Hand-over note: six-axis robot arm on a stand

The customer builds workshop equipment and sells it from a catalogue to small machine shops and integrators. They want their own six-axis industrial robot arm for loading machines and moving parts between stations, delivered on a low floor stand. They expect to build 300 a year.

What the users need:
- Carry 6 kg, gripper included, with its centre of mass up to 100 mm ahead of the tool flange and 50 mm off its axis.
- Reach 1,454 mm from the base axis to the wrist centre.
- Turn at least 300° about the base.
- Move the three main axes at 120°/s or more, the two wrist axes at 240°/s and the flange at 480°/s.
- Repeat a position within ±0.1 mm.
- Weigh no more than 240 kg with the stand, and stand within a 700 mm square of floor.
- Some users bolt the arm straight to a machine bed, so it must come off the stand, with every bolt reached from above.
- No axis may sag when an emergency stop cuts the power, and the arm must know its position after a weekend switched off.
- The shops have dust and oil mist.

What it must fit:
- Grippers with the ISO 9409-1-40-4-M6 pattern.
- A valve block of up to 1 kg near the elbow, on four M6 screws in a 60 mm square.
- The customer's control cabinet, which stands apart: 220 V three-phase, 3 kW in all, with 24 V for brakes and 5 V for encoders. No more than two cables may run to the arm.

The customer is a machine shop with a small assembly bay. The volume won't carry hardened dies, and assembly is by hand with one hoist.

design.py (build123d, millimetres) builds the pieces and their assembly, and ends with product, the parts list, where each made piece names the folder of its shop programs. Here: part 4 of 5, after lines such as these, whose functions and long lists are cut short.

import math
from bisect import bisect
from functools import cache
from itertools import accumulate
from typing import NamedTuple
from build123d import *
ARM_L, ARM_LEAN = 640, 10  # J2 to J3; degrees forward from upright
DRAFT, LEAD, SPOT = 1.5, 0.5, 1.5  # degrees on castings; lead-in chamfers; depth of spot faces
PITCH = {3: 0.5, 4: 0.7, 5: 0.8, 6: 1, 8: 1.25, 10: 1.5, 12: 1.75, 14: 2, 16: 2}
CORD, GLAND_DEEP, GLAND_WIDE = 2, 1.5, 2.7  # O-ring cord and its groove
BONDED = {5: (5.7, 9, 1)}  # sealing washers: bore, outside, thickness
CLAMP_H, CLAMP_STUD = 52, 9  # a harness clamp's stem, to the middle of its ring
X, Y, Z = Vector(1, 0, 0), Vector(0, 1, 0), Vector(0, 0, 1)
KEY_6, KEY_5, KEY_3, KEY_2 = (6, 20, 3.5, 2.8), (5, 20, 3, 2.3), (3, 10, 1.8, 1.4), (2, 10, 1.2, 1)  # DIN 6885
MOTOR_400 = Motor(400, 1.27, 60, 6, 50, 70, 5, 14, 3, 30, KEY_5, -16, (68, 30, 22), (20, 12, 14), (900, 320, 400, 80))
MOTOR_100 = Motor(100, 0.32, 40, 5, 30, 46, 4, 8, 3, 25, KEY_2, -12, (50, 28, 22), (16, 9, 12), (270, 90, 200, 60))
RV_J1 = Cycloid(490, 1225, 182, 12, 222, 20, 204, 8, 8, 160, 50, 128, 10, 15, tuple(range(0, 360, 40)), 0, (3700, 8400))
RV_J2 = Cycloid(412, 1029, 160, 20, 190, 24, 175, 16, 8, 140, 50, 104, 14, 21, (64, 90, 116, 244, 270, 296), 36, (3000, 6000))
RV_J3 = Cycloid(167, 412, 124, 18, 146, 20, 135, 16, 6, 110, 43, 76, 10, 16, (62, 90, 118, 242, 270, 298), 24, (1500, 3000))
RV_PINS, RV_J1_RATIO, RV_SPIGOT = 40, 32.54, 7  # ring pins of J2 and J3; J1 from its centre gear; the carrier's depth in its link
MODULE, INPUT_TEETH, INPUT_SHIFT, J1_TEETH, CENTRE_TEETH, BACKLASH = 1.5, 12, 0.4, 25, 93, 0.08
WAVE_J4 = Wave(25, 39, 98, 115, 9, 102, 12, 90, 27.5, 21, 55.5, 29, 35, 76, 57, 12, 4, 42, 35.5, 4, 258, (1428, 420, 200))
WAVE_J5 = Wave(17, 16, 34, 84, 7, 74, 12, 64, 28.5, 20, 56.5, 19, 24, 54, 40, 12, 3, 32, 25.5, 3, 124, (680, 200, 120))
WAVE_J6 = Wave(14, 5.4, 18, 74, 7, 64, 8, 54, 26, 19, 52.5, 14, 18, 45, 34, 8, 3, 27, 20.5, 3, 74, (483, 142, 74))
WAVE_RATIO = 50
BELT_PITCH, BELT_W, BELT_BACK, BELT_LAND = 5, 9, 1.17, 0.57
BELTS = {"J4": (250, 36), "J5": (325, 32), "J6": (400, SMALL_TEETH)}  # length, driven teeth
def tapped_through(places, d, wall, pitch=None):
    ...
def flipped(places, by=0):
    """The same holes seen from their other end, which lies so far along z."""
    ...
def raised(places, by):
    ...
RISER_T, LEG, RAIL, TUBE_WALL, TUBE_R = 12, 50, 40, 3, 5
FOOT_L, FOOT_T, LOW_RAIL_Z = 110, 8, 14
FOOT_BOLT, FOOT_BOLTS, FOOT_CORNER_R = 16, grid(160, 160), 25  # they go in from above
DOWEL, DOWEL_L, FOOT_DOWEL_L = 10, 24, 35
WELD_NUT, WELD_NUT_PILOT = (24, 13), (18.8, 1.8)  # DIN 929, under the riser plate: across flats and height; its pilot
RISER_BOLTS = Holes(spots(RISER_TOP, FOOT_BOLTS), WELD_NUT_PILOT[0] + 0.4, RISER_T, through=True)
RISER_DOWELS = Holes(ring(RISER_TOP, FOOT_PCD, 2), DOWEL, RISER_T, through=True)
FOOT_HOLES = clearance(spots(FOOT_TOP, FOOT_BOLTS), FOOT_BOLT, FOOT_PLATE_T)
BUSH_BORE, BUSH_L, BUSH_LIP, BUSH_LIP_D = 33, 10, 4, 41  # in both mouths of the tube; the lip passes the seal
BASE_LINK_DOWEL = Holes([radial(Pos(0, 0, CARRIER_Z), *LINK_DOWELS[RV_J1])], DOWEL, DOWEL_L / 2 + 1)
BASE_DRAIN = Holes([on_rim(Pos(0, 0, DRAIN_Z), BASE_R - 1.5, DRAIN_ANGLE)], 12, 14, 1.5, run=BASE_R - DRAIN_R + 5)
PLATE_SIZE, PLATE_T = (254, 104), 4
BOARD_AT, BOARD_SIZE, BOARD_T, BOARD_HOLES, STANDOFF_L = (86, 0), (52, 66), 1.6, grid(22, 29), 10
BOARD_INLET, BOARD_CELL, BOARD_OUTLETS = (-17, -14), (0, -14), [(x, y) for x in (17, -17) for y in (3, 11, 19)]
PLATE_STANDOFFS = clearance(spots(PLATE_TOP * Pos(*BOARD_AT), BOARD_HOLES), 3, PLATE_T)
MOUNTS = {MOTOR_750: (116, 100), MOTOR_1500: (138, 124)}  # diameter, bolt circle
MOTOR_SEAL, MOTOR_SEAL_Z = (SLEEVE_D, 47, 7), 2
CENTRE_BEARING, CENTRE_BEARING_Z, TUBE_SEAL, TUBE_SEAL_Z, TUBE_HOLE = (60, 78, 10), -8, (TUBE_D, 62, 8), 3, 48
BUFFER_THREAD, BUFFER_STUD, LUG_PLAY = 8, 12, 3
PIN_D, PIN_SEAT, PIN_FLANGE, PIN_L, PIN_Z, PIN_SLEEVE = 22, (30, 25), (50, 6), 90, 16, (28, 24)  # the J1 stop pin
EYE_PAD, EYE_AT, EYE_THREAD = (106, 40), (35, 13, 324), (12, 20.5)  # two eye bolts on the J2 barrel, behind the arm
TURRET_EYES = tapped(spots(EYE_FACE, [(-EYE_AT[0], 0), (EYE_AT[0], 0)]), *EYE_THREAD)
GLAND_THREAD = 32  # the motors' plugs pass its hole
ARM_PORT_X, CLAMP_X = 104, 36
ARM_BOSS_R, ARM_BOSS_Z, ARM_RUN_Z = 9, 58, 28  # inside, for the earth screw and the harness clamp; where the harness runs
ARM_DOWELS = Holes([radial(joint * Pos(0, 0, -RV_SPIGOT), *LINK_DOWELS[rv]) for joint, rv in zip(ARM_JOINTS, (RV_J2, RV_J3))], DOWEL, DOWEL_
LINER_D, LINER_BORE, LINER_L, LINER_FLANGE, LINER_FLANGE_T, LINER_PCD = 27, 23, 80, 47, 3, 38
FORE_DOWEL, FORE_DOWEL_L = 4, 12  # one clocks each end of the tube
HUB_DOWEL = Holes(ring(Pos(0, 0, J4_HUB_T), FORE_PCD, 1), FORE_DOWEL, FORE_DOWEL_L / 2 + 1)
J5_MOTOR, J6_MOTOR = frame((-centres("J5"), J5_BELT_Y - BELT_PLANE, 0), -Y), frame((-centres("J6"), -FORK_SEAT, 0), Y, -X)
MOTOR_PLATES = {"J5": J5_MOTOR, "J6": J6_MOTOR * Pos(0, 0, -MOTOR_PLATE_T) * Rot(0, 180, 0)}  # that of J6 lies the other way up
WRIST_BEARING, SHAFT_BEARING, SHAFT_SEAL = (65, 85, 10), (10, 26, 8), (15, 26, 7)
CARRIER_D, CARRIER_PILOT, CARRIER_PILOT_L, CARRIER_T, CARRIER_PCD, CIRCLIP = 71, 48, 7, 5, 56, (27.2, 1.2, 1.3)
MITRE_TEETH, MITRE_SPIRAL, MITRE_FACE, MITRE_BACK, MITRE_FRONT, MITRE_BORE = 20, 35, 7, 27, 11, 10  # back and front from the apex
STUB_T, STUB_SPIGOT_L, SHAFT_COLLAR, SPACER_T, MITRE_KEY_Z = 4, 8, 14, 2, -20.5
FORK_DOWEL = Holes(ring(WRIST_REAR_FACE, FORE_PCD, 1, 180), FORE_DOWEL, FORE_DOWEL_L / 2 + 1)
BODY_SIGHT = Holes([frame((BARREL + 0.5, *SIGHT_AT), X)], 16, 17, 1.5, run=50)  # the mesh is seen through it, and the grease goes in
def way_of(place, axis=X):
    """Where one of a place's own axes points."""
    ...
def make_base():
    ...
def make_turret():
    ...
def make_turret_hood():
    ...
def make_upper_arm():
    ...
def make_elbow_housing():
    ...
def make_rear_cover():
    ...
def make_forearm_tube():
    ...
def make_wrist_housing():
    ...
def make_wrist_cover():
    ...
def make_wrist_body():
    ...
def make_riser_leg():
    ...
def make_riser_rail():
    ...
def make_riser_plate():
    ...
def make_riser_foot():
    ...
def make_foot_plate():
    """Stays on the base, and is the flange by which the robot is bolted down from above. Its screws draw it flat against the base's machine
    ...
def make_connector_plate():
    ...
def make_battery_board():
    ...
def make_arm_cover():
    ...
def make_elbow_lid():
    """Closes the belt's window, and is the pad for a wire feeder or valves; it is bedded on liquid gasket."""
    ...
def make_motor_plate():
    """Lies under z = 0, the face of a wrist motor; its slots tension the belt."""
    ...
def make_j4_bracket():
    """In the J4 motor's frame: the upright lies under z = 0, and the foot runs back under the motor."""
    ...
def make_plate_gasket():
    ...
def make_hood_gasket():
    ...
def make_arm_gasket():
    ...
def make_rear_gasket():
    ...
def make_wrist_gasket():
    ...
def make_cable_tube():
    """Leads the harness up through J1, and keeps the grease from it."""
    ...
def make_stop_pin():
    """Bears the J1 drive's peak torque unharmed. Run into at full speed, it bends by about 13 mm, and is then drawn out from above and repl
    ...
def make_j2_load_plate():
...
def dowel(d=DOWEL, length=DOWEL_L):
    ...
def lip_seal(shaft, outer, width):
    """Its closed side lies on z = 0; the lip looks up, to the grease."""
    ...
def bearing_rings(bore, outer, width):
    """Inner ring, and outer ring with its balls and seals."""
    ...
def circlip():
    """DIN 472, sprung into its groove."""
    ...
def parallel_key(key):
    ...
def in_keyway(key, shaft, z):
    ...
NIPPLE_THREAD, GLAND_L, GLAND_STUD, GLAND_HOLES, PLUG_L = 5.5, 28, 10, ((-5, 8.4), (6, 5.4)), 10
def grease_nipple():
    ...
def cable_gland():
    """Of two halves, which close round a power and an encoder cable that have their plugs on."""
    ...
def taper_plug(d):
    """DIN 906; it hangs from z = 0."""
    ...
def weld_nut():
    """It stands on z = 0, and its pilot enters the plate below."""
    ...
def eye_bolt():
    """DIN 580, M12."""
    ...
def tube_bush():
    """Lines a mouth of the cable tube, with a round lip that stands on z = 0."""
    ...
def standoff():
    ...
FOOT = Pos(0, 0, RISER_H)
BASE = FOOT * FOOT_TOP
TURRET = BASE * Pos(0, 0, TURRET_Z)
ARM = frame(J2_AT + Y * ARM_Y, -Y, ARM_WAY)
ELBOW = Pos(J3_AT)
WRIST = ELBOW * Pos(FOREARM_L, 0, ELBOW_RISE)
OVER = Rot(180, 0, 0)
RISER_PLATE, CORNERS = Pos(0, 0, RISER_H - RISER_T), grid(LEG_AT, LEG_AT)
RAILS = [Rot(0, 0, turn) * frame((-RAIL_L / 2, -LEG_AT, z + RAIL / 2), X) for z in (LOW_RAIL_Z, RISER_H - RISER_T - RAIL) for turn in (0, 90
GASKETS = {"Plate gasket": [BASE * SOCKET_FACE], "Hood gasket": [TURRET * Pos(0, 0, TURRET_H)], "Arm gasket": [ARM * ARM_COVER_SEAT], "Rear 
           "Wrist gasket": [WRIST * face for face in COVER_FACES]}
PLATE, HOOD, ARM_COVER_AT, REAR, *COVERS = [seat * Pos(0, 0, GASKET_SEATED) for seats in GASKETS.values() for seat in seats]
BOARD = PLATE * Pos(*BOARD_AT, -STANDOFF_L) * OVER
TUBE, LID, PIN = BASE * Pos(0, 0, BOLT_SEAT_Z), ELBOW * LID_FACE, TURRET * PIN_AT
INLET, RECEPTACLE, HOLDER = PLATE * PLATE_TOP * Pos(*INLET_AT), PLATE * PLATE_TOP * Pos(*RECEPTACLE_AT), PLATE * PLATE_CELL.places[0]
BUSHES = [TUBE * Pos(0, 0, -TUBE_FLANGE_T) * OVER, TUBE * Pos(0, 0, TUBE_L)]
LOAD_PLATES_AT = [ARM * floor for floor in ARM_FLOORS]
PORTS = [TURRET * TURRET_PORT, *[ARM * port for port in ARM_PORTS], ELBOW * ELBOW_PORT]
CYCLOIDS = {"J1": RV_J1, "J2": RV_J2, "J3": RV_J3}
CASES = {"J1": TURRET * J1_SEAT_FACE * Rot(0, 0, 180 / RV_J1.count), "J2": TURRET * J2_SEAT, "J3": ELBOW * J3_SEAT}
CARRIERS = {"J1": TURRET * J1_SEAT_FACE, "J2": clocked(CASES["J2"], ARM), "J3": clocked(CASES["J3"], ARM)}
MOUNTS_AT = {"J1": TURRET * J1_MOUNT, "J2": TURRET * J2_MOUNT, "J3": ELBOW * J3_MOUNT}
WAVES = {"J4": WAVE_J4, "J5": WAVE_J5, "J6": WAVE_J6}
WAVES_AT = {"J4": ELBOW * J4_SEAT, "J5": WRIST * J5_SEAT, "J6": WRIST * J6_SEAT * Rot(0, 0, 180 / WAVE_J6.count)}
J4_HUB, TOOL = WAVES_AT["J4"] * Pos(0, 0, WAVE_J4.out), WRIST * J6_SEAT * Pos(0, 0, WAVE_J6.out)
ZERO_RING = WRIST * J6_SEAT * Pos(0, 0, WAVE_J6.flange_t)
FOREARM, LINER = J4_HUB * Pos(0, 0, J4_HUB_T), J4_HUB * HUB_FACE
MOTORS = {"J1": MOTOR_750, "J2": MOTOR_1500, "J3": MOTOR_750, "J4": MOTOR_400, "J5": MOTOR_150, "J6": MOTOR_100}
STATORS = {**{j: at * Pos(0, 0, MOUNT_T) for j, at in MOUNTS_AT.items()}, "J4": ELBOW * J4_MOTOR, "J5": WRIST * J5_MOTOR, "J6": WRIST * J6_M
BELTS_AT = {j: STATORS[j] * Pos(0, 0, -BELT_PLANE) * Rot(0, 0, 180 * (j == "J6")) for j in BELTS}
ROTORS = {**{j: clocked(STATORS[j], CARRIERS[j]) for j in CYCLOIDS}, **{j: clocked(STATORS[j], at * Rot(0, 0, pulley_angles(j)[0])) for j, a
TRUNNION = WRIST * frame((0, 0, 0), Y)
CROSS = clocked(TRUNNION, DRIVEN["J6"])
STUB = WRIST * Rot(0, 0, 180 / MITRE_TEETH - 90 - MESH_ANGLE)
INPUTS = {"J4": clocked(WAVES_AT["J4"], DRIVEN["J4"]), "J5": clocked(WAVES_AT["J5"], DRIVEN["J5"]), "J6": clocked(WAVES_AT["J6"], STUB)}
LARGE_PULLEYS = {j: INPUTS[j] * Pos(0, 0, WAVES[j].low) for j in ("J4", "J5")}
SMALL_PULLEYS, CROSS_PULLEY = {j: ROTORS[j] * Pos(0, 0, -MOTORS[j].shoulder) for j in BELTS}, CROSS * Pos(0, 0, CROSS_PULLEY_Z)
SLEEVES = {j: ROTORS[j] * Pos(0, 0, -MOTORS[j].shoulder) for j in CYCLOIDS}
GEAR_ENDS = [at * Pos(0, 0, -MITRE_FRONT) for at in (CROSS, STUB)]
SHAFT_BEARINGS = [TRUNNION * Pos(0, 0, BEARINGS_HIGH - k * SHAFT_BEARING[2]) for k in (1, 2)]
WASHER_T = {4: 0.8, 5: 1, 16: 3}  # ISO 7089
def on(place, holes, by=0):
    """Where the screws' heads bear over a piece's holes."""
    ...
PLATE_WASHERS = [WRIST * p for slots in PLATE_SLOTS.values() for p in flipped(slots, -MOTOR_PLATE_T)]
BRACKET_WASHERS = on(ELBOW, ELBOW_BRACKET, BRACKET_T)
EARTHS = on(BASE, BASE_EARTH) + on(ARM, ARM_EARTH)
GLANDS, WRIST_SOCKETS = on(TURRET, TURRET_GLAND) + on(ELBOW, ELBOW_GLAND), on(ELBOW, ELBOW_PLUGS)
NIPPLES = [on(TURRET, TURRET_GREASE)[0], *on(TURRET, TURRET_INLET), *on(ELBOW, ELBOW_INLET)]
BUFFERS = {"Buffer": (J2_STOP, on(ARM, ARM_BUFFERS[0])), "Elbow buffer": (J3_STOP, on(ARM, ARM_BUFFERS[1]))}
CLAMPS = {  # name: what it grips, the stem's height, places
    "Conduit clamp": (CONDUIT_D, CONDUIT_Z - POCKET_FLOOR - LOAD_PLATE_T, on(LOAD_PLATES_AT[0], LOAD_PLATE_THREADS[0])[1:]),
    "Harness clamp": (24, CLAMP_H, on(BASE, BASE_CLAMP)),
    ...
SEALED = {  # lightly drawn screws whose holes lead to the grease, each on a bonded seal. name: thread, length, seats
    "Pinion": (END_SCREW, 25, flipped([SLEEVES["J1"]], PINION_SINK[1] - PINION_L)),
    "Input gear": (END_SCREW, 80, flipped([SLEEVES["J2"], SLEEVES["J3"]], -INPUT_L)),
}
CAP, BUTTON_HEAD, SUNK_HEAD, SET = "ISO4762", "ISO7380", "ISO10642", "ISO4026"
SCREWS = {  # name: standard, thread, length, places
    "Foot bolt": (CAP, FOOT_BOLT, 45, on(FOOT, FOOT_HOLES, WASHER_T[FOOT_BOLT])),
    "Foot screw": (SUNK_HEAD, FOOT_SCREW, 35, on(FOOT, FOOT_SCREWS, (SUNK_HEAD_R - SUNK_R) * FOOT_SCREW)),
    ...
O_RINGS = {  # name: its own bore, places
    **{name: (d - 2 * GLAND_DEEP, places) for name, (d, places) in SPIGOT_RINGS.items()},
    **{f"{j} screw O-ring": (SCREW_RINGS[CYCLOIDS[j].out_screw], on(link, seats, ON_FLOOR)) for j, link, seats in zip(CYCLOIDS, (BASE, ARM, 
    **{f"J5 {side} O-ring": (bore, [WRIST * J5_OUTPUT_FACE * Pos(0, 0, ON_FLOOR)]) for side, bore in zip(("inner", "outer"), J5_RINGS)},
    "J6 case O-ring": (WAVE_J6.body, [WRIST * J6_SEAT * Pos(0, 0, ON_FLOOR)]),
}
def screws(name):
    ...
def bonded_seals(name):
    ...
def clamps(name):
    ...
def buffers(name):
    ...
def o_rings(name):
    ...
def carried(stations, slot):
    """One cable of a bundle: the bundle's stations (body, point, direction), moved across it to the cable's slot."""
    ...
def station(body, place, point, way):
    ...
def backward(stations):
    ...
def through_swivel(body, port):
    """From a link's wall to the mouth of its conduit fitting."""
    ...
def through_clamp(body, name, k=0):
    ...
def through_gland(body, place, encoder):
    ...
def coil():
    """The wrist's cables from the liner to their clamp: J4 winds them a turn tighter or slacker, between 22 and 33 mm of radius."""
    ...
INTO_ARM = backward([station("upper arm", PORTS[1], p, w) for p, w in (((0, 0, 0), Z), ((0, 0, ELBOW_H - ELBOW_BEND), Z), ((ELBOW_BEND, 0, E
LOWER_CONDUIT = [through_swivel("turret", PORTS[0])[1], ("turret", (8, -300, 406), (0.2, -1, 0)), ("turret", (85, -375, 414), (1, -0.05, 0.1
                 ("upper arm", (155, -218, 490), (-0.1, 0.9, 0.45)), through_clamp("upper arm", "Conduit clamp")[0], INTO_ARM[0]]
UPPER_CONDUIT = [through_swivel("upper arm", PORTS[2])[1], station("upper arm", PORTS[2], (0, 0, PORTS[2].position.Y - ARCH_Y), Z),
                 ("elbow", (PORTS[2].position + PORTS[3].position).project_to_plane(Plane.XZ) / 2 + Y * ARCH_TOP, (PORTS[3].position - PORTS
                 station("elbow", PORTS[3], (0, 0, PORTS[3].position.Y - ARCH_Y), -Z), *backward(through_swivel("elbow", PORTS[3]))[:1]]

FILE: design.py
# Between the connector plate and the clamp in the base the harness lies round the wall, in a service loop that lets the plate come out by 120 mm.
SERVICE_LOOP = [station("base", BASE, p, w) for p, w in (((-100, 84, 60), (-0.6, -0.8, 0)), ((-138, -30, 58), -Y), ((-92, -96, 48), (1, 0, -0.15)), ((-46, -46, 33), (0, 1, -0.15)))]
# Between that clamp and those in the turret 650 mm are free, in a loose turn under the deck: J1 twists them by 260 degrees a metre at most.
UP_J1 = [*SERVICE_LOOP, *through_clamp("base", "Harness clamp"),
         *[station("base", BASE, p, w) for p, w in (((20, 78, 20), (1, 0, -0.1)), ((96, 0, 8), -Y), ((56, -68, 4), (-1, -0.15, 0)), ((4, -34, 18), (-0.2, 0.85, 0.5)))],
         station("base", BUSHES[0], (0, 0, BUSH_LIP + 2), -Z), station("base", BUSHES[1], (0, 0, 0), Z)]
TO_ARM = [*backward(through_clamp("turret", "Trunk clamp")), through_swivel("turret", PORTS[0])[0], *LOWER_CONDUIT, *INTO_ARM[1:], station("upper arm", ARM, (ARM_PORT_X + 24, 0, ARM_RUN_Z), X)]
TO_ELBOW = [*TO_ARM, *through_clamp("upper arm", "Arm clamp"), station("upper arm", ARM, (ARM_L - ARM_PORT_X - 24, 0, ARM_RUN_Z), X), through_swivel("upper arm", PORTS[2])[0],
            *UPPER_CONDUIT, station("elbow", PORTS[3], (0, 0, -16), -Z), *through_clamp("elbow", "Elbow clamp")]
TO_WRIST = [*through_clamp("elbow", "Wrist clamp"), station("elbow", LINER, (0, 0, -LINER_L - 4), Z), station("forearm", LINER, (0, 0, LINER_FLANGE_T + 2), Z),
            station("forearm", WRIST, (-432, -16, 4), (1, -0.6, -0.3)), *coil(), *through_clamp("forearm", "Wrist clamp", 1),
            *[station("forearm", WRIST, p, w) for p, w in (((-268, 33, 3), (0.3, -0.2, 0.9)), ((-262, 12, 30), (0.2, -0.8, 0.5)), ((-256, -30, 17), (0.4, -0.4, -1)), ((-249, -22, -9), (0, 1, -0.8)),  # a loose turn, to draw a motor out
                                                           ((-239, 17, 1), (0.6, 0.3, 1)), ((-210, 14, 17), (1, 0, -0.1)))]]
# Past the elbow's clamp the cables of J5 and J6 fan out to their sockets: power, encoder.
TO_SOCKETS = {"J5": (((-14, -20, 116), (-1, 0.1, -0.9)), ((-17, -23, 140), (-1, 0.4, 0.4))), "J6": (((-16, -23, 127), (-1, 0.4, -0.4)), ((-15, -20, 153), (-0.9, 0.2, 1)))}
# Where each cable lies in a bundle: power, encoder.
BUNDLE_SLOTS = {"J1": ((-7, 4.3), (-2.8, 8.8)), "J2": ((6.6, 3.9), (2.3, 8.9)), "J3": ((-2.9, -1.5), (8.9, -2.2)), "J4": ((3.4, -3.4), (0, 4)),
                "J5": ((-9.1, -1.4), (-6.9, -6)), "J6": ((-2.7, -8.8), (2.4, -8.9)), "earth": (6.9, -6.9)}
TRUNK_SLOTS = {"J3": ((0.2, 0.5), (-4.8, 4.4)), "J4": ((-0.9, -6), (-5.7, -3.2)), "J5": ((4.5, -4.8), (4.7, 4.6)), "J6": ((6.6, -0.2), (-0.2, 6.6)), "earth": (-7.3, 0.9)}
BRANCH_SLOTS = {"J1": ((-4.1, 0), (-0.7, -5.1)), "J2": ((3.6, 0), (-0.7, 5.1))}
WRIST_SLOTS = {"J5": ((2.6, -2.6), (-2.6, -2.6)), "J6": ((2.6, 2.6), (-2.6, 2.6))}
POWER_D, THIN_D, EARTH_D = {"J1": 7, "J2": 8, "J3": 7, "J4": 6}, 5, 3.5
MOTOR_ON = {"J1": "turret", "J2": "turret", "J3": "elbow", "J4": "elbow", "J5": "forearm", "J6": "forearm"}


def into_plug(joint, encoder, way):
    """A cable's end on the face of a motor's plug that it meets, going along way in the motor's frame."""
    motor = MOTORS[joint]
    return station(MOTOR_ON[joint], STATORS[joint], plug_at(motor, encoder) - way * abs(way.dot(Vector(motor.plug))) / 2, way)


def wrist_socket(joint, encoder):
    return WRIST_SOCKETS[2 * encoder + (joint == "J6")]


def lead(joint, encoder, stations):
    return cable(THIN_D if encoder else POWER_D.get(joint, THIN_D), "green rubber" if encoder else "black rubber", stations)


def motor_cable(joint, encoder):
    """From the power receptacle to a motor's power and brake plug, or from the battery board to its encoder; for J5 and J6, as far as their sockets in the elbow."""
    k = list(MOTORS).index(joint)
    if encoder:
        x, y = BOARD_OUTLETS[k]
        start = [station("base", BOARD, (x, y, BOARD_T), Z), station("base", BOARD, (-66, y, 52 + x / 4), (-1, 0, 0.2))]
    else:
        start = [station("base", INLET, ((k - 2.5) * 10, 0, -INLET_REAR), -Z)]
    if joint in BRANCH_SLOTS:
        run = carried(through_clamp("turret", "Branch clamp"), BRANCH_SLOTS[joint][encoder])
    else:
        run = carried(TO_ELBOW, TRUNK_SLOTS[joint][encoder])
    if joint == "J1":
        over = (((-26, 78, 78), (-1, -0.2, 0.6)), ((-34, 64, 124), (0.3, -0.1, 1))) if encoder else (((-20, 74, 90), (-0.9, -0.4, 0.8)),)
        end = [*[station("turret", TURRET, p, w) for p, w in over], into_plug(joint, encoder, -Y)]
    elif joint == "J2":
        end = [*through_gland("turret", GLANDS[0], encoder), station("turret", TURRET, (56, 190, 105) if encoder else (44, 158, 100), (0.7, 0.2, 0.7)), into_plug(joint, encoder, X)]
    elif joint == "J3":
        over = (((-17, -5, 160), (-0.6, 1, 0.4)), ((-49, 30, 160), (-0.5, 1, -0.3))) if encoder else (((-18, -5, 148), (-0.8, 1, 0.4)), ((-55, 34, 150), (-0.7, 1, -0.3)))
        end = [*[station("elbow", ELBOW, p, w) for p, w in over], *through_gland("elbow", GLANDS[1], encoder),
               station("elbow", ELBOW, (-62, 176, 96) if encoder else (-65, 152, 112), (0.3, 0.2, -1)), into_plug(joint, encoder, -X)]
    elif joint == "J4":
        end = [station("elbow", ELBOW, *(((-12, -1, 157), (-0.4, 1, 0.2)) if encoder else ((16, -2, 152), (0.2, 1, 0.8)))), into_plug(joint, encoder, -X)]
    else:
        end = [station("elbow", ELBOW, *TO_SOCKETS[joint][encoder]), station("elbow", wrist_socket(joint, encoder), (0, 0, -SOCKET_REAR), Z)]
    return lead(joint, encoder, [*start, *carried(UP_J1, BUNDLE_SLOTS[joint][encoder]), *run, *end])


def wrist_cable(joint, encoder):
    """From its plug in the elbow, through J4, to a wrist motor."""
    socket, end = wrist_socket(joint, encoder), into_plug(joint, encoder, -X if joint == "J6" else Z if encoder else X)
    tail = SOCKET_L + M12_PLUG_L
    turn = [station("elbow", socket, p, w) for p, w in (((0, 0, tail), Z), ((16, 0, tail + 16), X), ((32, 0, tail), -Z))]
    over_j6 = [station("forearm", WRIST, (J6_MOTOR.position.X - 6, -13 if encoder else 10, plug_at(MOTOR_100).Y), X)] * (joint == "J5")
    return lead(joint, encoder, [*turn, *carried(TO_WRIST, WRIST_SLOTS[joint][encoder]), *over_j6, end])


def into_lug(body, k):
    return station(body, EARTHS[k], (-LUG_L, 0, LUG_BARREL / 2), X)


def cable(d, finish, stations):
    return {"d": d, "finish": finish, "through": [[body, xyz(point), xyz(Vector(way).normalized())] for body, point, way in stations]}


# ================================================================ words for the product
def xyz(v):
    return [round(c, 4) + 0.0 for c in Vector(v)]


def threads(*patterns):
    return [{"male": False, "d": h.d, "pitch": h.pitch, "from": xyz(p.position), "to": xyz((p * Pos(0, 0, -h.depth)).position)} for h in patterns for p in h.places]


def stud(d, length, pitch=None):
    return [{"male": True, "d": d, "pitch": pitch or PITCH[d], "from": [0, 0, 0], "to": [0, 0, -length]}]


def bought(name, material, finish, grams, tapped_holes=None):
    return {"bought": name, "material": material, "finish": finish, "grams": grams, **({"threads": tapped_holes} if tapped_holes else {})}


def motor_pieces(joint):
    m = MOTORS[joint]
    name = f"AC servomotor {m.watts} W, 220 V, {m.torque} N m, 3000 rpm rated, 5000 rpm top, flange {m.square}, 24 V brake, 17-bit absolute encoder"
    return {f"{joint} stator": bought(name, "aluminium, steel and copper", "black paint", m.grams[0]),
            f"{joint} rotor": bought(name, "steel", "bright steel", m.grams[1], threads(motor_thread(m)) if m in MOUNTS else None),
            f"{joint} brake": bought(name, "steel", "black paint", m.grams[2]),
            f"{joint} encoder": bought(name, "aluminium", "dark grey paint", m.grams[3])}


def cycloid_pieces(joint):
    rv = CYCLOIDS[joint]
    name = f"cycloidal reducer, {'two-stage' if rv.crank_teeth else 'hollow'}, {RATIOS[joint] if rv.crank_teeth else RV_J1_RATIO:g} to 1, {rv.rated} N m, with main bearings"
    gear = {f"{joint} crank gear": bought(name, "alloy steel", "bright steel", 6 * rv.crank_teeth)} if rv.crank_teeth else {f"{joint} centre gear": bought(name, "alloy steel", "bright steel", 1600)}
    return {f"{joint} reducer case": bought(name, "alloy steel", "grey steel", rv.grams[0]),
            f"{joint} reducer carrier": bought(name, "alloy steel", "grey steel", rv.grams[1], threads(carrier_threads(rv))), **gear}


def wave_pieces(joint):
    w = WAVES[joint]
    name = f"strain wave reducer, hollow unit {w.size}, {WAVE_RATIO} to 1, {w.rated} N m, bore {w.bore}, with an output bearing for {w.moment} N m"
    return {f"{joint} reducer housing": bought(name, "alloy steel", ORANGE if joint == "J6" else "grey steel", w.grams[0]),
            f"{joint} reducer output": bought(name, "bearing steel", "bright steel", w.grams[1], threads(wave_holes(w)[1])),
            f"{joint} reducer input": bought(name, "alloy steel", "bright steel", w.grams[2], threads(wave_holes(w)[2]))}


def bearing_pieces(name, sizes, rating, grams, sealed=False):
    text = "thin section bearing {} x {} x {}, radial, ".format(*sizes) + f"{rating} kN, clearance C3" + ", two rubber seals" * sealed
    return {f"{name} {ring} ring": bought(text, "bearing steel", "ground steel", g) for ring, g in zip(("inner", "outer"), grams)}


def copies(name, *numbers):
    """The copies of these numbers; without numbers, every screw of a set, or the only copy."""
    return [f"{name}-{k}" for k in numbers or range(1, len(SCREWS[name][3]) + 1 if name in SCREWS else 2)]


def all_of(*names):
    return [copy for name in names for copy in ([name] if name[-1].isdigit() and "-" in name[-3:] else copies(name))]


def put(names, way=None, travel=300, **words):
    names = [names] if isinstance(names, str) else names
    return {"put": names if names[0][0] == "@" else all_of(*names), **({} if way is None else {"from": xyz(way), "travel": travel}), **words}


def drive_in(name, *numbers, travel=300):
    """Screws go in along their own axis."""
    return put(copies(name, *numbers), way_of(SCREWS[name][3][numbers[0] - 1 if numbers else 0], Z), travel)


def each(name, places, first=1, travel=300):
    """Copies that go in along their own axes, one after the other."""
    return [put(f"{name}-{k}", way_of(at, Z), travel) for k, at in enumerate(places, first)]


def group(name, *steps):
    return {"group": name, "steps": list(steps)}


def motor_names(joint):
    return [f"{joint} {part}" for part in ("stator", "rotor", "brake", "encoder")]


def reducer_names(joint):
    if joint in WAVES:
        return [f"{joint} reducer {part}" for part in ("housing", "output", "input")]
    return [f"{joint} reducer case", f"{joint} reducer carrier", *(copies(f"{joint} crank gear", 1, 2) if joint != "J1" else ["J1 centre gear"])]


def wrist_connectors(part):
    return [copy for kind in ("power", "encoder") for copy in copies(f"Wrist {kind} {part}", 1, 2)]

def stretched_on(name):
    return put(name, in_place="threaded")  # an O-ring is stretched over its spigot into the groove


def slipped_on(joint):
    return put(f"{joint} belt", in_place="wound")  # an endless belt is hung slack over the motor's pulley, slid onto the flangeless one, and tensioned in the motor's slots


def hung_on(joint):
    return put(f"{joint} belt", in_place="wound")  # hung slack over the motor's pulley; the reducer then slides its flangeless pulley into it


def screw_rings(joint):
    return copies(f"{joint} screw O-ring", *range(1, len(CYCLOIDS[joint].out_angles) + 1))


def large_drive(joint, k, mount, gear, gear_seal, gear_screw):
    """A main axis's motor with its mount, seal and gear, built on the bench."""
    up = way_of(STATORS[joint], Z)
    return [group(f"{joint} mount", put(mount), put(f"Motor seal-{k}", up), stretched_on(f"Mount O-ring-{k}")),
            group(f"{joint} drive", put(motor_names(joint)), put(f"Motor key-{k}", way_of(ROTORS[joint]), 80), put(f"@{joint} mount", -up), drive_in(f"{joint} motor screw"),
                  put(gear, -up), put(gear_seal, -up), put(gear_screw, -up))]


KEYED = {"J4": ("J4 motor key-1", "J4 motor pulley-1"), "J5": ("Pulley key-1", "Motor pulley-1"), "J6": ("Pulley key-2", "Motor pulley-2")}


def keyed_pulley(k, place, key, pulley):
    return [put(key, way_of(place), 60), put(pulley, -way_of(place, Z), 60), drive_in("Pulley set screw", k, travel=60)]


def small_drive(joint, k, plate):
    return group(f"{joint} drive", put(motor_names(joint)), put(plate, -way_of(STATORS[joint], Z), 60), drive_in(f"{joint} motor screw"), *keyed_pulley(k, ROTORS[joint], *KEYED[joint]))


def sealed_reducer(joint, *more):
    return group(f"{joint} reducer", put(reducer_names(joint)), stretched_on(f"{joint} case O-ring"), stretched_on(f"{joint} carrier O-ring"), *more)


def hinge(name, parent, child, place, span=None):
    return {"name": name, "type": "hinge", "on": parent, "moves": child, "at": xyz(place.position), "axis": xyz(way_of(place, Z)), **({"range": list(span)} if span else {})}


def drive(joint, rated, peak, speed, **words):
    return {"joint": joint, "by": [f"{joint} stator-1", f"{joint} rotor-1"], "rated": rated, "peak": peak, "speed": speed, "brake": True, **words}


def couple(follows, leads, between, ratio=None, **words):
    return {"follows": follows, "drive": leads, "between": all_of(*between), **({"ratio": round(ratio, 7)} if ratio else {}), **words}


ORANGE, SILVER = "#f2622a paint", "#c4c7cb paint"
RATIOS = {"J1": RV_J1_RATIO * CENTRE_TEETH / J1_TEETH, **{j: 1 + RV_PINS * CYCLOIDS[j].crank_teeth / INPUT_TEETH for j in ("J2", "J3")}}
PAINTED_OVER = ("J2 output screw", "J3 output screw", "Grease plug", "Collar screw", "J6 case screw")
MADE = {  # material, finish; the A356 castings come from the foundry heat-treated to T6
    "Riser plate": ("mild steel S235", SILVER), "Riser leg": ("mild steel S235", SILVER), "Riser rail": ("mild steel S235", SILVER), "Riser foot": ("mild steel S235", "#5a5452 paint"),
    "Base": ("cast iron", ORANGE), "Connector plate": ("mild steel S235", "zinc steel"), "Battery board": ("FR4", "green plastic"), "Cable tube": ("steel C45", "blackened steel"),
    "Turret": ("ductile iron", ORANGE), "Turret hood": ("aluminium A356", ORANGE), "Motor mount 80": ("steel C45", "blackened steel"), "Motor mount 100": ("steel C45", "blackened steel"),
    "J1 pinion": ("case-hardening steel 16MnCr5", "ground steel"), "Input gear": ("case-hardening steel 16MnCr5", "ground steel"),
    "Upper arm": ("aluminium A356", ORANGE), "Arm cover": ("aluminium 5052-H32", ORANGE),
    "Elbow housing": ("aluminium A356", ORANGE), "Rear cover": ("aluminium A356", ORANGE), "Elbow lid": ("mild steel S235", ORANGE), "J4 bracket": ("mild steel S235", "zinc steel"),
    "J4 pulley": ("aluminium 6061-T6", "aluminium"), "J4 hub": ("aluminium 6061-T6", ORANGE), "Cable liner": ("acetal (POM)", "white plastic"), "Forearm tube": ("aluminium A356", ORANGE),
    "Wrist housing": ("aluminium A356", ORANGE), "Wrist cover": ("aluminium A356", ORANGE), "Motor plate": ("mild steel S235", "zinc steel"), "J5 pulley": ("aluminium 6061-T6", "aluminium"),
    "Bearing carrier": ("steel C45", "bright steel"), "Cross shaft": ("steel C45", "bright steel"), "Wrist body": ("aluminium A356", ORANGE), "Stub shaft": ("steel C45", "bright steel"),
    "Tool flange": ("steel C45", "blackened steel"),
    "Stop pin": ("structural steel S355", "zinc steel"), "J2 load plate": ("steel C45", ORANGE), "J3 load plate": ("steel C45", ORANGE),
    **{name: ("rubber NBR", "black rubber") for name in GASKETS},
    "Foot plate": ("mild steel S235", "#6b5a56 paint"), "Zero ring": ("steel C45", ORANGE),
}

if __name__ == "__main__":
    leg, rail, foot, cover, wrist_gasket = make_riser_leg(), make_riser_rail(), make_riser_foot(), make_wrist_cover(), make_wrist_gasket()
    mount_80, input_gear, motor_plate = make_motor_mount_80(), make_input_gear(), make_motor_plate()
    pulley, swivel, socket, plug = small_pulley(MOTOR_100), swivel_fitting(), panel_socket(), cable_plug()
    cranks = {j: crank_gear(CYCLOIDS[j]) for j in ("J2", "J3")}
    assembly = Compound(children=[
        RISER_PLATE * make_riser_plate(),  # Riser plate-1
        *[Pos(x, y, FOOT_T) * leg for x, y in CORNERS],  # Riser leg
        *[at * rail for at in RAILS],  # Riser rail
        *[Pos(x, y) * Rot(0, 0, 180 * (x < 0)) * foot for x, y in CORNERS],  # Riser foot
        *[at * weld_nut() for at in flipped(on(RISER_PLATE, RISER_BOLTS), -RISER_T)],  # Weld nut
        *[at * dowel(DOWEL, FOOT_DOWEL_L) for at in on(RISER_PLATE, RISER_DOWELS, 1 - RISER_T)],  # Foot dowel
        FOOT * make_foot_plate(),  # Foot plate-1
        *[at * washer(17, 30, WASHER_T[FOOT_BOLT]) for at in on(FOOT, FOOT_HOLES)],  # Foot washer
        BASE * make_base(),  # Base-1
        TUBE * make_cable_tube(),  # Cable tube-1
        *[at * tube_bush() for at in BUSHES],  # Tube bush
        *[at * dowel() for at in on(BASE, BASE_LINK_DOWEL, -DOWEL_L / 2) + on(ARM, ARM_DOWELS, -DOWEL_L / 2)],  # Link dowel
        on(BASE, BASE_DRAIN, -1)[0] * taper_plug(BASE_DRAIN.d),  # Drain plug-1
        *clamps("Harness clamp"),  # Harness clamp
        GASKETS["Plate gasket"][0] * make_plate_gasket(),  # Plate gasket-1
        PLATE * make_connector_plate(),  # Connector plate-1
        INLET * power_receptacle(),  # Power receptacle-1
        RECEPTACLE * encoder_receptacle(),  # Encoder receptacle-1
        HOLDER * cell_holder(),  # Cell holder-1
        HOLDER * Pos(0, 0, CELL_Z) * cell(),  # Cell-1
        HOLDER * Pos(0, 0, HOLDER_NOSE) * cell_cap(),  # Cell cap-1
        *[at * earth_lug() for at in EARTHS],  # Earth lug
        *[at * washer(4.3, 9, WASHER_T[4]) for at in raised(EARTHS, LUG_T)],  # Earth washer
        *[at * standoff() for at in on(PLATE, PLATE_STANDOFFS, -PLATE_T - STANDOFF_L)],  # Standoff
        BOARD * make_battery_board(),  # Battery board-1

        TURRET * make_turret(),  # Turret-1
        HOOD * make_turret_hood(),  # Turret hood-1
        GASKETS["Hood gasket"][0] * make_hood_gasket(),  # Hood gasket-1
        PIN * make_stop_pin(),  # Stop pin-1
        PIN * Pos(0, 0, -PIN_L) * washer(PIN_D - 1, *PIN_SLEEVE),  # Stop sleeve-1
        *[at * eye_bolt() for at in on(TURRET, TURRET_EYES)],  # Eye bolt
        *clamps("Trunk clamp"),  # Trunk clamp
        *clamps("Branch clamp"),  # Branch clamp
        CASES["J1"] * cycloid_parts(RV_J1)[0],  # J1 reducer case-1
        CARRIERS["J1"] * cycloid_parts(RV_J1)[1],  # J1 reducer carrier-1
        TURRET * centre_gear(),  # J1 centre gear-1
        TURRET * Pos(0, 0, CENTRE_BEARING_Z) * bearing_rings(*CENTRE_BEARING)[0],  # Centre bearing inner ring-1
        TURRET * Pos(0, 0, CENTRE_BEARING_Z) * bearing_rings(*CENTRE_BEARING)[1],  # Centre bearing outer ring-1
        TURRET * Pos(0, 0, TUBE_SEAL_Z + TUBE_SEAL[2]) * OVER * lip_seal(*TUBE_SEAL),  # Tube seal-1
        SLEEVES["J1"] * make_j1_pinion(),  # J1 pinion-1
        *[MOUNTS_AT[j] * mount_80 for j in ("J1", "J3")],  # Motor mount 80
        MOUNTS_AT["J2"] * make_motor_mount_100(),  # Motor mount 100-1
        *[at * lip_seal(*MOTOR_SEAL) for at in flipped(MOUNTS_AT.values(), MOTOR_SEAL_Z + MOTOR_SEAL[2])],  # Motor seal
        *[ROTORS[j] * in_keyway(KEY_6, MOTORS[j].shaft, MOTORS[j].key_z) * parallel_key(KEY_6) for j in CYCLOIDS],  # Motor key
        *[SLEEVES[j] * input_gear for j in ("J2", "J3")],  # Input gear
        CASES["J2"] * cycloid_parts(RV_J2)[0],  # J2 reducer case-1
        CARRIERS["J2"] * cycloid_parts(RV_J2)[1],  # J2 reducer carrier-1
        *[CARRIERS["J2"] * at * cranks["J2"] for at in crank_places(RV_J2)],  # J2 crank gear

        ARM * make_upper_arm(),  # Upper arm-1
        ARM_COVER_AT * make_arm_cover(),  # Arm cover-1
        GASKETS["Arm gasket"][0] * make_arm_gasket(),  # Arm gasket-1
        LOAD_PLATES_AT[0] * make_j2_load_plate(),  # J2 load plate-1
        LOAD_PLATES_AT[1] * make_j3_load_plate(),  # J3 load plate-1
        *clamps("Conduit clamp"),  # Conduit clamp
        *clamps("Arm clamp"),  # Arm clamp
        PORTS[1] * elbow_fitting(),  # Conduit fitting-1
        *[PORTS[k] * swivel for k in (0, 2, 3)],  # Conduit swivel
        *buffers("Buffer"),  # Buffer
        *buffers("Elbow buffer"),  # Elbow buffer
        *[at * grease_nipple() for at in NIPPLES],  # Grease nipple
        *[at * cable_gland() for at in GLANDS],  # Cable gland

        ELBOW * make_elbow_housing(),  # Elbow housing-1
        REAR * make_rear_cover(),  # Rear cover-1
        GASKETS["Rear gasket"][0] * make_rear_gasket(),  # Rear gasket-1
        *[at * socket for at in WRIST_SOCKETS[:2]],  # Wrist power socket
        *[at * socket for at in WRIST_SOCKETS[2:]],  # Wrist encoder socket
        *[at * plug for at in raised(WRIST_SOCKETS[:2], SOCKET_L)],  # Wrist power plug
        *[at * plug for at in raised(WRIST_SOCKETS[2:], SOCKET_L)],  # Wrist encoder plug
        *clamps("Elbow clamp"),  # Elbow clamp
        *clamps("Wrist clamp"),  # Wrist clamp
        LID * make_elbow_lid(),  # Elbow lid-1
        CASES["J3"] * cycloid_parts(RV_J3)[0],  # J3 reducer case-1
        CARRIERS["J3"] * cycloid_parts(RV_J3)[1],  # J3 reducer carrier-1
        *[CARRIERS["J3"] * at * cranks["J3"] for at in crank_places(RV_J3)],  # J3 crank gear
        STATORS["J4"] * make_j4_bracket(),  # J4 bracket-1
        *[at * washer(5.3, 10, WASHER_T[5]) for at in BRACKET_WASHERS],  # Bracket washer
        SMALL_PULLEYS["J4"] * small_pulley(MOTOR_400),  # J4 motor pulley-1
        ROTORS["J4"] * in_keyway(KEY_5, MOTOR_400.shaft, MOTOR_400.key_z) * parallel_key(KEY_5),  # J4 motor key-1
        LARGE_PULLEYS["J4"] * make_j4_pulley(),  # J4 pulley-1

        J4_HUB * make_j4_hub(),  # J4 hub-1
        LINER * make_cable_liner(),  # Cable liner-1
        FOREARM * make_forearm_tube(),  # Forearm tube-1
        *[at * dowel(FORE_DOWEL, FORE_DOWEL_L) for at in on(J4_HUB, HUB_DOWEL, -FORE_DOWEL_L / 2) + on(WRIST, FORK_DOWEL, -FORE_DOWEL_L / 2)],  # Tube dowel
        WRIST * make_wrist_housing(),  # Wrist housing-1
        *[at * cover for at in COVERS],  # Wrist cover
        *[at * wrist_gasket for at in GASKETS["Wrist gasket"]],  # Wrist gasket
        *[WRIST * at * motor_plate for at in MOTOR_PLATES.values()],  # Motor plate
        *[at * washer(4.3, 9, WASHER_T[4]) for at in PLATE_WASHERS],  # Motor plate washer
        *[SMALL_PULLEYS[j] * pulley for j in ("J5", "J6")],  # Motor pulley
        CROSS_PULLEY * plain_pulley(),  # Shaft pulley-1
        *[ROTORS[j] * in_keyway(KEY_2, MOTORS[j].shaft, MOTORS[j].key_z) * parallel_key(KEY_2) for j in ("J5", "J6")],  # Pulley key
        CROSS * in_keyway(*CROSS_KEYS[1]) * parallel_key(KEY_2),  # Pulley key-3
        LARGE_PULLEYS["J5"] * make_j5_pulley(),  # J5 pulley-1
        TRUNNION * make_bearing_carrier(),  # Bearing carrier-1
        CROSS * make_cross_shaft(),  # Cross shaft-1
        *[at * bearing_rings(*SHAFT_BEARING)[0] for at in SHAFT_BEARINGS],  # Shaft bearing inner ring
        *[at * bearing_rings(*SHAFT_BEARING)[1] for at in SHAFT_BEARINGS],  # Shaft bearing outer ring
        TRUNNION * Pos(0, 0, BEARINGS_LOW - CIRCLIP[1]) * circlip(),  # Circlip-1
        TRUNNION * Pos(0, 0, CARRIER_END + LEAD) * lip_seal(*SHAFT_SEAL),  # Shaft seal-1
        *[at * washer(MITRE_BORE + 0.1, SHAFT_COLLAR, SPACER_T) for at in raised((CROSS, STUB), BEARINGS_HIGH)],  # Gear spacer
        CROSS * mitre_gear(1),  # Right mitre gear-1
        STUB * mitre_gear(-1),  # Left mitre gear-1
        *[at * in_keyway(*CROSS_KEYS[0]) * parallel_key(KEY_3) for at in (CROSS, STUB)],  # Mitre key
        *[at * washer(4.3, 12, 1) for at in GEAR_ENDS],  # Mitre washer

        WRIST * make_wrist_body(),  # Wrist body-1
        TRUNNION * Pos(0, 0, JOURNAL_LOW) * bearing_rings(*WRIST_BEARING)[0],  # Wrist bearing inner ring-1
        TRUNNION * Pos(0, 0, JOURNAL_LOW) * bearing_rings(*WRIST_BEARING)[1],  # Wrist bearing outer ring-1
        STUB * make_stub_shaft(),  # Stub shaft-1
        on(WRIST, BODY_SIGHT, -3.5)[0] * taper_plug(BODY_SIGHT.d),  # Sight plug-1
        ZERO_RING * make_zero_ring(),  # Zero ring-1
        TOOL * make_tool_flange(),  # Tool flange-1

        STATORS["J1"] * motor_parts(MOTORS["J1"])[0],  # J1 stator-1
        ROTORS["J1"] * motor_parts(MOTORS["J1"])[1],  # J1 rotor-1
        STATORS["J1"] * motor_parts(MOTORS["J1"])[2],  # J1 brake-1
        STATORS["J1"] * motor_parts(MOTORS["J1"])[3],  # J1 encoder-1
        STATORS["J2"] * motor_parts(MOTORS["J2"])[0],  # J2 stator-1
        ROTORS["J2"] * motor_parts(MOTORS["J2"])[1],  # J2 rotor-1
        STATORS["J2"] * motor_parts(MOTORS["J2"])[2],  # J2 brake-1
        STATORS["J2"] * motor_parts(MOTORS["J2"])[3],  # J2 encoder-1
        STATORS["J3"] * motor_parts(MOTORS["J3"])[0],  # J3 stator-1
        ROTORS["J3"] * motor_parts(MOTORS["J3"])[1],  # J3 rotor-1
        STATORS["J3"] * motor_parts(MOTORS["J3"])[2],  # J3 brake-1
        STATORS["J3"] * motor_parts(MOTORS["J3"])[3],  # J3 encoder-1
        STATORS["J4"] * motor_parts(MOTORS["J4"])[0],  # J4 stator-1
        ROTORS["J4"] * motor_parts(MOTORS["J4"])[1],  # J4 rotor-1
        STATORS["J4"] * motor_parts(MOTORS["J4"])[2],  # J4 brake-1
        STATORS["J4"] * motor_parts(MOTORS["J4"])[3],  # J4 encoder-1
        STATORS["J5"] * motor_parts(MOTORS["J5"])[0],  # J5 stator-1
        ROTORS["J5"] * motor_parts(MOTORS["J5"])[1],  # J5 rotor-1
        STATORS["J5"] * motor_parts(MOTORS["J5"])[2],  # J5 brake-1
        STATORS["J5"] * motor_parts(MOTORS["J5"])[3],  # J5 encoder-1
        STATORS["J6"] * motor_parts(MOTORS["J6"])[0],  # J6 stator-1
        ROTORS["J6"] * motor_parts(MOTORS["J6"])[1],  # J6 rotor-1
        STATORS["J6"] * motor_parts(MOTORS["J6"])[2],  # J6 brake-1
        STATORS["J6"] * motor_parts(MOTORS["J6"])[3],  # J6 encoder-1
        WAVES_AT["J4"] * wave_parts(WAVE_J4)[0],  # J4 reducer housing-1
        WAVES_AT["J4"] * wave_parts(WAVE_J4)[1],  # J4 reducer output-1
        INPUTS["J4"] * wave_parts(WAVE_J4)[2],  # J4 reducer input-1
        BELTS_AT["J4"] * belt("J4"),  # J4 belt-1
        WAVES_AT["J5"] * wave_parts(WAVE_J5)[0],  # J5 reducer housing-1
        WAVES_AT["J5"] * wave_parts(WAVE_J5)[1],  # J5 reducer output-1
        INPUTS["J5"] * wave_parts(WAVE_J5)[2],  # J5 reducer input-1
        BELTS_AT["J5"] * belt("J5"),  # J5 belt-1
        WAVES_AT["J6"] * wave_parts(WAVE_J6)[0],  # J6 reducer housing-1
        WAVES_AT["J6"] * wave_parts(WAVE_J6)[1],  # J6 reducer output-1
        INPUTS["J6"] * wave_parts(WAVE_J6)[2],  # J6 reducer input-1
        BELTS_AT["J6"] * belt("J6"),  # J6 belt-1

        *bonded_seals("Pinion"),  # Pinion seal
        *bonded_seals("Input gear"),  # Input gear seal
        *o_rings("J1 case O-ring"),  # J1 case O-ring
        *o_rings("J1 carrier O-ring"),  # J1 carrier O-ring
        *o_rings("J2 case O-ring"),  # J2 case O-ring
        *o_rings("J2 carrier O-ring"),  # J2 carrier O-ring
        *o_rings("J3 case O-ring"),  # J3 case O-ring
        *o_rings("J3 carrier O-ring"),  # J3 carrier O-ring
        *o_rings("Mount O-ring"),  # Mount O-ring
        *o_rings("Tube O-ring"),  # Tube O-ring
        *o_rings("Trunnion O-ring"),  # Trunnion O-ring
        *o_rings("Stub O-ring"),  # Stub O-ring
        *o_rings("J6 case O-ring"),  # J6 case O-ring
        *o_rings("J1 screw O-ring"),  # J1 screw O-ring
        *o_rings("J2 screw O-ring"),  # J2 screw O-ring
        *o_rings("J3 screw O-ring"),  # J3 screw O-ring
        *o_rings("J5 inner O-ring"),  # J5 inner O-ring
        *o_rings("J5 outer O-ring"),  # J5 outer O-ring
        *screws("Foot bolt"),  # Foot bolt
        *screws("Foot screw"),  # Foot screw
        *screws("J1 carrier screw"),  # J1 carrier screw
        *screws("J2 output screw"),  # J2 output screw
        *screws("J3 output screw"),  # J3 output screw
        *screws("Pinion screw"),  # Pinion screw
        *screws("Input gear screw"),  # Input gear screw
        *screws("Tube screw"),  # Tube screw
        *screws("Deck plug"),  # Deck plug
        *screws("Stop pin screw"),  # Stop pin screw
        *screws("Ledge screw"),  # Ledge screw
        *screws("Plate screw"),  # Plate screw
        *screws("Receptacle screw"),  # Receptacle screw
        *screws("Inlet screw"),  # Inlet screw
        *screws("Earth screw"),  # Earth screw
        *screws("Standoff screw"),  # Standoff screw
        *screws("Board screw"),  # Board screw
        *screws("J1 case screw"),  # J1 case screw
        *screws("J2 case screw"),  # J2 case screw
        *screws("J3 case screw"),  # J3 case screw
        *screws("J1 mount screw"),  # J1 mount screw
        *screws("J2 mount screw"),  # J2 mount screw
        *screws("J3 mount screw"),  # J3 mount screw
        *screws("J1 motor screw"),  # J1 motor screw
        *screws("J2 motor screw"),  # J2 motor screw
        *screws("J3 motor screw"),  # J3 motor screw
        *screws("J4 motor screw"),  # J4 motor screw
        *screws("J5 motor screw"),  # J5 motor screw
        *screws("J6 motor screw"),  # J6 motor screw
        *screws("Vent screw"),  # Vent screw
        *screws("Grease plug"),  # Grease plug
        *screws("Hood screw"),  # Hood screw
        *screws("Fitting screw"),  # Fitting screw
        *screws("Arm cover screw"),  # Arm cover screw
        *screws("Rear cover screw"),  # Rear cover screw
        *screws("Lid screw"),  # Lid screw
        *screws("Pad plug"),  # Pad plug
        *screws("Bracket screw"),  # Bracket screw
        *screws("J4 case screw"),  # J4 case screw
        *screws("J5 case screw"),  # J5 case screw
        *screws("J6 case screw"),  # J6 case screw
        *screws("J4 pulley screw"),  # J4 pulley screw
        *screws("J5 pulley screw"),  # J5 pulley screw
        *screws("Pulley set screw"),  # Pulley set screw
        *screws("J4 output screw"),  # J4 output screw
        *screws("Hub screw"),  # Hub screw
        *screws("Liner screw"),  # Liner screw
        *screws("Collar screw"),  # Collar screw
        *screws("Motor plate screw"),  # Motor plate screw
        *screws("Wrist cover screw"),  # Wrist cover screw
        *screws("Trunnion screw"),  # Trunnion screw
        *screws("J5 output screw"),  # J5 output screw
        *screws("Stub screw"),  # Stub screw
        *screws("Mitre screw"),  # Mitre screw
        *screws("Flange screw"),  # Flange screw
    ])

    product = {
        "name": "Six-axis industrial robot arm, 6 kg, on a riser",
        "yearly": 300,
        "pieces": {
            **{name: {"folder": name.lower().replace(" ", "_"), "material": material, "finish": finish} for name, (material, finish) in MADE.items()},
            **{name: piece for j in MOTORS for name, piece in motor_pieces(j).items()},
            **{name: piece for j in CYCLOIDS for name, piece in cycloid_pieces(j).items()},
            **{name: piece for j in WAVES for name, piece in wave_pieces(j).items()},
            **bearing_pieces("Centre bearing", CENTRE_BEARING, 11.4, (43, 60)),
            **bearing_pieces("Wrist bearing", WRIST_BEARING, 11.9, (52, 74), sealed=True),
            "Shaft bearing inner ring": {"bought": "BEARING 6000"},
            "Shaft bearing outer ring": {"bought": "BEARING 6000"},
            **{f"{j} belt": {**bought(f"timing belt round-tooth 5 mm, 9 wide, endless, {length} long, {length // BELT_PITCH} teeth", "rubber", "black rubber", round(0.03 * length)), "flexible": True}
               for j, (length, _) in BELTS.items()},
            **{name: bought(f"timing pulley HTD 5M, 20 teeth, 9 mm belt, bore {motor.shaft}, keyway", "aluminium 6061", "aluminium", 33, threads(PULLEY_THREADS[motor]))
               for name, motor in (("J4 motor pulley", MOTOR_400), ("Motor pulley", MOTOR_100))},
            "Shaft pulley": bought("timing pulley HTD 5M, 20 teeth, 14 wide, no flanges, bore 8, keyway", "aluminium 6061", "aluminium", 21, threads(PLAIN_SET_SCREW)),
            **{f"{hand} mitre gear": bought(f"spiral mitre gear, module {MODULE}, {MITRE_TEETH} teeth, {MITRE_SPIRAL} degrees {hand.lower()} hand, bore {MITRE_BORE}, keyway, hardened and ground",
                                            "hardened steel", "blackened steel", 42) for hand in ("Right", "Left")},
            "Motor seal": bought("rotary shaft seal 30 x 47 x 7, type A, nbr", "rubber", "black rubber", 16),
            "Tube seal": bought("rotary shaft seal 45 x 62 x 8, type A, nbr", "rubber", "black rubber", 25),
            "Shaft seal": bought("rotary shaft seal 15 x 26 x 7, type A, nbr", "rubber", "black rubber", 5),
            **{name: {"bought": f"ORING {bore:g}x{CORD}"} for name, (bore, _) in O_RINGS.items()},
            "Motor key": bought("parallel key DIN6885 A 6 x 6 x 20, steel C45", "steel C45", "bright steel", 5.3),
            "J4 motor key": bought("parallel key DIN6885 A 5 x 5 x 20, steel C45", "steel C45", "bright steel", 3.7),
            "Mitre key": bought("parallel key DIN6885 A 3 x 3 x 10, steel C45", "steel C45", "bright steel", 0.7),
            "Pulley key": bought("parallel key DIN6885 A 2 x 2 x 10, steel C45", "steel C45", "bright steel", 0.3),
            "Circlip": {**bought("bore circlip DIN 472 26 x 1.2, groove 27.2 x 1.3", "spring steel", "blackened spring steel", 1.6), "flexible": True},
            "Gear spacer": bought("spacer ring 10 x 14 x 2, steel", "steel", "bright steel", 1.2),  # picked by its thickness, to set the mitre gears' mesh
            **{f"{name} seal": bought("bonded sealing washer M{}, {:g} x {:g} x {:g}, steel with an NBR lip".format(d, *BONDED[d]), "steel", "zinc steel", 0.3)
               for name, (d, _, _) in SEALED.items()},
            "Earth lug": bought("crimp ring terminal M4, 1.5 to 2.5 mm2", "copper", "tinned copper", 0.9),
            "Mitre washer": bought("large washer ISO 7093 M4, 4.3 x 12 x 1", "steel", "zinc steel", 0.8),

            "Earth washer": {"bought": "ISO7089 M4"}, "Motor plate washer": {"bought": "ISO7089 M4"}, "Bracket washer": {"bought": "ISO7089 M5"}, "Foot washer": {"bought": f"ISO7089 M{FOOT_BOLT}"},
            "Weld nut": bought("hexagon weld nut DIN 929 M16", "mild steel S235", SILVER, 29, threads(tapped_through([Pos(0, 0, WELD_NUT[1])], FOOT_BOLT, WELD_NUT[1] + WELD_NUT_PILOT[1]))),
            "Foot dowel": {"bought": f"ISO2338 {DOWEL}x{FOOT_DOWEL_L}"}, "Link dowel": {"bought": f"ISO2338 {DOWEL}x{DOWEL_L}"}, "Tube dowel": {"bought": f"ISO2338 {FORE_DOWEL}x{FORE_DOWEL_L}"},
            "Power receptacle": bought("heavy-duty modular connector, size 16B bulkhead housing with lever, IP65, 400 V, crimp contacts: 4 of 40 A, 8 of 16 A, 24 of 10 A, and the frame's earth", "aluminium", "#8d9194 paint", 260),
            **{name: bought("panel holder for one AA cell, M20 x 1.5, with a screw cap and a lead to a JST PH plug, IP67", "PA6", "black plastic", grams, thread)
               for name, grams, thread in (("Cell holder", 14, stud(HOLDER_D, 8, 1.5) + threads(CAP_SEAT)), ("Cell cap", 4, stud(*CAP_THREAD, 1)))},
            "Cell": bought("primary cell AA, ER14505, 3.6 V, 2400 mAh", "steel", "#6a3d9a plastic", 18),
            **{f"Wrist {kind} {part}": bought(f"circular connector M12 {insert}, {form}", "brass", finish, grams, thread)
               for kind, insert in (("power", "M, 5 pins and earth, 630 V, 8 A"), ("encoder", "A, 8 pins, screened, 30 V, 2 A"))
               for part, form, finish, grams, thread in (("socket", "panel socket M16 x 1.5", "nickel", 18, stud(16, SOCKET_REAR, 1.5) + threads(SOCKET_THREAD)), ("plug", "moulded cable plug", "black plastic", 14, stud(12, M12_THREAD, 1)))},
            "Encoder receptacle": bought("circular connector MIL-DTL-5015 28-16, box mount, 20 pins, 500 V, 13 A", "aluminium", "#55593c paint", 105),
            "Standoff": bought("brass pillar M3 x 10, hexagon 5.5, tapped through", "brass", "brass", 1.7, threads(tapped_through([Pos(0, 0, STANDOFF_L)], 3, STANDOFF_L))),
            "Conduit fitting": bought("flanged elbow 90 degrees for corrugated conduit 36, PA6", "PA6", "black plastic", 31),
            "Conduit swivel": bought("flanged straight swivel fitting for corrugated conduit 36, PA6", "PA6", "black plastic", 24),
            **{name: bought(f"pipe clamp {d}, two halves, rubber-lined, on an M6 stem {height} high", "stainless steel", "bright steel", round(0.6 * height + 0.6 * d), stud(6, CLAMP_STUD)) for name, (d, height, _) in CLAMPS.items()},
            # The buffers are hard: those of J2 stop the stretched arm before it reaches the hood or the turret's disc, those of J3 the straight wrist before it reaches the J2 barrel.
            **{name: bought(f"buffer {stop.buffer} x {stop.buffer}, polyurethane {stop.shore}, on a steel plate with an M8 stud", "TPU", "black rubber", round(1.5 * stop.buffer), stud(BUFFER_THREAD, BUFFER_STUD))
               for name, (stop, _) in BUFFERS.items()},
            "Stop sleeve": bought("bush 21 x 28 x 24, polyurethane 92 Shore A", "TPU", "black rubber", 7),
            "Tube bush": bought("insulating end bush for a tube of 38 bore, 33 clear, PA6", "PA6", "black plastic", 6),
            "Eye bolt": bought("eye bolt DIN580 M12, 340 kg, steel C15E, zinc-plated", "forged steel C15E", "zinc steel", 163, stud(*EYE_THREAD)),
            "Drain plug": bought("taper screw plug DIN906 M12x1.5, steel, hexagon socket 6", "steel", "zinc steel", 7, stud(BASE_DRAIN.d, PLUG_L, BASE_DRAIN.pitch)),
            "Sight plug": bought("taper screw plug DIN906 M16x1.5, steel, hexagon socket 8", "steel", ORANGE, 12.3, stud(BODY_SIGHT.d, PLUG_L, BODY_SIGHT.pitch)),
            "Grease nipple": bought("cone-head grease nipple M6 x 1", "zinc steel", "zinc steel", 3.1, stud(6, NIPPLE_THREAD)),
            "Cable gland": bought("split cable gland M32 x 1.5 for two plugged cables, PA6, IP66", "PA6", "black plastic", 32, stud(GLAND_THREAD, GLAND_STUD, 1.5)),
            **{name: {"bought": f"{standard} M{d}x{length}", "finish": ORANGE if name in PAINTED_OVER else "blackened steel" if standard == CAP else "zinc steel"} for name, (standard, d, length, _) in SCREWS.items()},
        },
        "bodies": {
            "base": all_of("Base", "Riser plate"),
            "turret": all_of("Turret", "Turret hood", "Hood screw", "J1 reducer case", "J1 case screw", "J1 case O-ring", "Centre bearing outer ring", "Tube seal", "Motor mount 80-1", "Motor mount 100",
                             *[f"{j} {part}" for j in ("J1", "J2") for part in ("stator", "brake", "encoder", "motor screw", "mount screw")], *copies("Motor seal", 1, 2), *copies("Mount O-ring", 1, 2),
                             "J2 reducer case", "J2 case screw", "J2 case O-ring", "Stop pin", "Stop sleeve", "Stop pin screw", "Ledge screw", *copies("Grease nipple", 1, 2), "Vent screw-1", "Cable gland-1",
                             "Conduit swivel-1", *copies("Fitting screw", 1, 2), "Hood gasket", *copies("Eye bolt", 1, 2), "Trunk clamp", "Branch clamp"),
            "upper arm": all_of("Upper arm", "Arm cover", "Arm cover screw", "Conduit clamp", *[f"{j} {part}" for j in ("J2", "J3") for part in ("reducer carrier", "carrier O-ring", "output screw")], *screw_rings("J2"), *screw_rings("J3"),
                                *[c for name in ("Link dowel", "Vent screw") for c in copies(name, 2, 3)], *[c for name in BUFFERS for c in copies(name, 1, 2)], "J2 load plate", "J3 load plate", "Arm gasket", "Arm clamp",
                                "Conduit fitting", "Conduit swivel-2", *copies("Fitting screw", 3, 4, 5, 6), "Earth lug-3", "Earth washer-3", "Earth screw-3"),
            "elbow": all_of("Elbow housing", "Rear cover", "Rear cover screw", "Elbow lid", "Lid screw", "Pad plug", "J3 reducer case", "J3 case screw", "J3 case O-ring", "Motor mount 80-2", "J3 mount screw",
                            "Motor seal-3", "Mount O-ring-3", *[f"{j} {part}" for j in ("J3", "J4") for part in ("stator", "brake", "encoder", "motor screw")], "J4 bracket", "Bracket screw",
                            *copies("Bracket washer", 1, 2), "J4 belt", "J4 reducer housing", "J4 case screw", "Cable gland-2", "Conduit swivel-3", *copies("Fitting screw", 7, 8),
                            "Rear gasket", "Grease nipple-3", "Elbow clamp", "Wrist clamp-1", *wrist_connectors("socket"), *wrist_connectors("plug")),
            "forearm": all_of("Forearm tube", "J4 hub", "J4 reducer output", "J4 output screw", "Hub screw", "Cable liner", "Liner screw", "Collar screw", "Wrist housing", "Wrist cover screw",
                              *[c for name in ("Wrist cover", "Wrist gasket", "Motor plate", "Tube dowel") for c in copies(name, 1, 2)], "Motor plate screw", *copies("Motor plate washer", *range(1, 7)),
                              *[f"{j} {part}" for j in ("J5", "J6") for part in ("stator", "brake", "encoder", "motor screw", "belt")], "J5 reducer housing", "J5 case screw",
                              "Wrist bearing outer ring", "Wrist clamp-2"),
            "wrist": all_of("Wrist body", "J5 reducer output", "J5 output screw", "J5 inner O-ring", "J5 outer O-ring", "Grease plug", "Sight plug", "J6 reducer housing", "J6 case O-ring", "Zero ring", "J6 case screw",
                            "Bearing carrier", "Trunnion screw", "Trunnion O-ring", "Wrist bearing inner ring", *copies("Shaft bearing outer ring", 1, 2), "Circlip", "Shaft seal"),
            "flange": all_of("Tool flange", "J6 reducer output", "Flange screw"),
            "J1 rotor": all_of("J1 rotor", "Motor key-1", "J1 pinion", "Pinion seal", "Pinion screw"),
            "J1 centre gear": all_of("J1 centre gear", "Centre bearing inner ring"),
            **{f"J{k} rotor": all_of(f"J{k} rotor", f"Motor key-{k}", f"Input gear-{k - 1}", f"Input gear seal-{k - 1}", f"Input gear screw-{k - 1}") for k in (2, 3)},
            **{f"{j} crank {k}": copies(f"{j} crank gear", k) for j in ("J2", "J3") for k in (1, 2)},
            **{f"{j} rotor": all_of(f"{j} rotor", *KEYED[j], f"Pulley set screw-{k}") for k, j in enumerate(BELTS, 1)},
            **{f"{j} input": all_of(f"{j} reducer input", f"{j} pulley", f"{j} pulley screw") for j in LARGE_PULLEYS},
            "cross shaft": all_of("Cross shaft", *copies("Shaft bearing inner ring", 1, 2), "Gear spacer-1", "Pulley key-3", "Shaft pulley", "Pulley set screw-4", "Right mitre gear", "Mitre key-1", "Mitre washer-1", "Mitre screw-1"),
            "J6 input": all_of("J6 reducer input", "Stub shaft", "Stub O-ring", "Stub screw", "Gear spacer-2", "Left mitre gear", "Mitre key-2", "Mitre washer-2", "Mitre screw-2"),
        },
        "joins": [
            *[[f"Riser leg-{k}", other, "weld"] for k in range(1, 5) for other in ("Riser plate-1", f"Riser foot-{k}")],
            *[[f"Riser rail-{k + 1}", f"Riser leg-{(k + end) % 4 + 1}", "weld"] for k in range(8) for end in (2, 3)],
            *[[f"Riser rail-{k}", "Riser plate-1", "weld"] for k in range(5, 9)],
            *[[f"Weld nut-{k}", "Riser plate-1", "weld"] for k in range(1, 5)],
            *[[f"Foot dowel-{k}", "Riser plate-1", "press"] for k in (1, 2)],
            ["Link dowel-1", "J1 reducer carrier-1", "press"], *[[f"Link dowel-{k}", "Upper arm-1", "press"] for k in (2, 3)], ["Tube dowel-1", "J4 hub-1", "press"], ["Tube dowel-2", "Wrist housing-1", "press"],
            *[[f"Tube bush-{k}", "Cable tube-1", "press"] for k in (1, 2)], ["Stop sleeve-1", "Stop pin-1", "press"],
            ["Shaft seal-1", "Bearing carrier-1", "press"],
            ["Tube seal-1", "Turret-1", "press"], ["Motor seal-1", "Motor mount 80-1", "press"], ["Motor seal-2", "Motor mount 100-1", "press"], ["Motor seal-3", "Motor mount 80-2", "press"],
            ["Centre bearing inner ring-1", "J1 centre gear-1", "press"], ["Centre bearing outer ring-1", "Turret-1", "glue"],  # glue: a retaining compound that lets go under a puller
            ["Wrist bearing inner ring-1", "Bearing carrier-1", "press"], ["Wrist bearing outer ring-1", "Wrist housing-1", "glue"],
            ["Circlip-1", "Bearing carrier-1", "snap"],
        ],
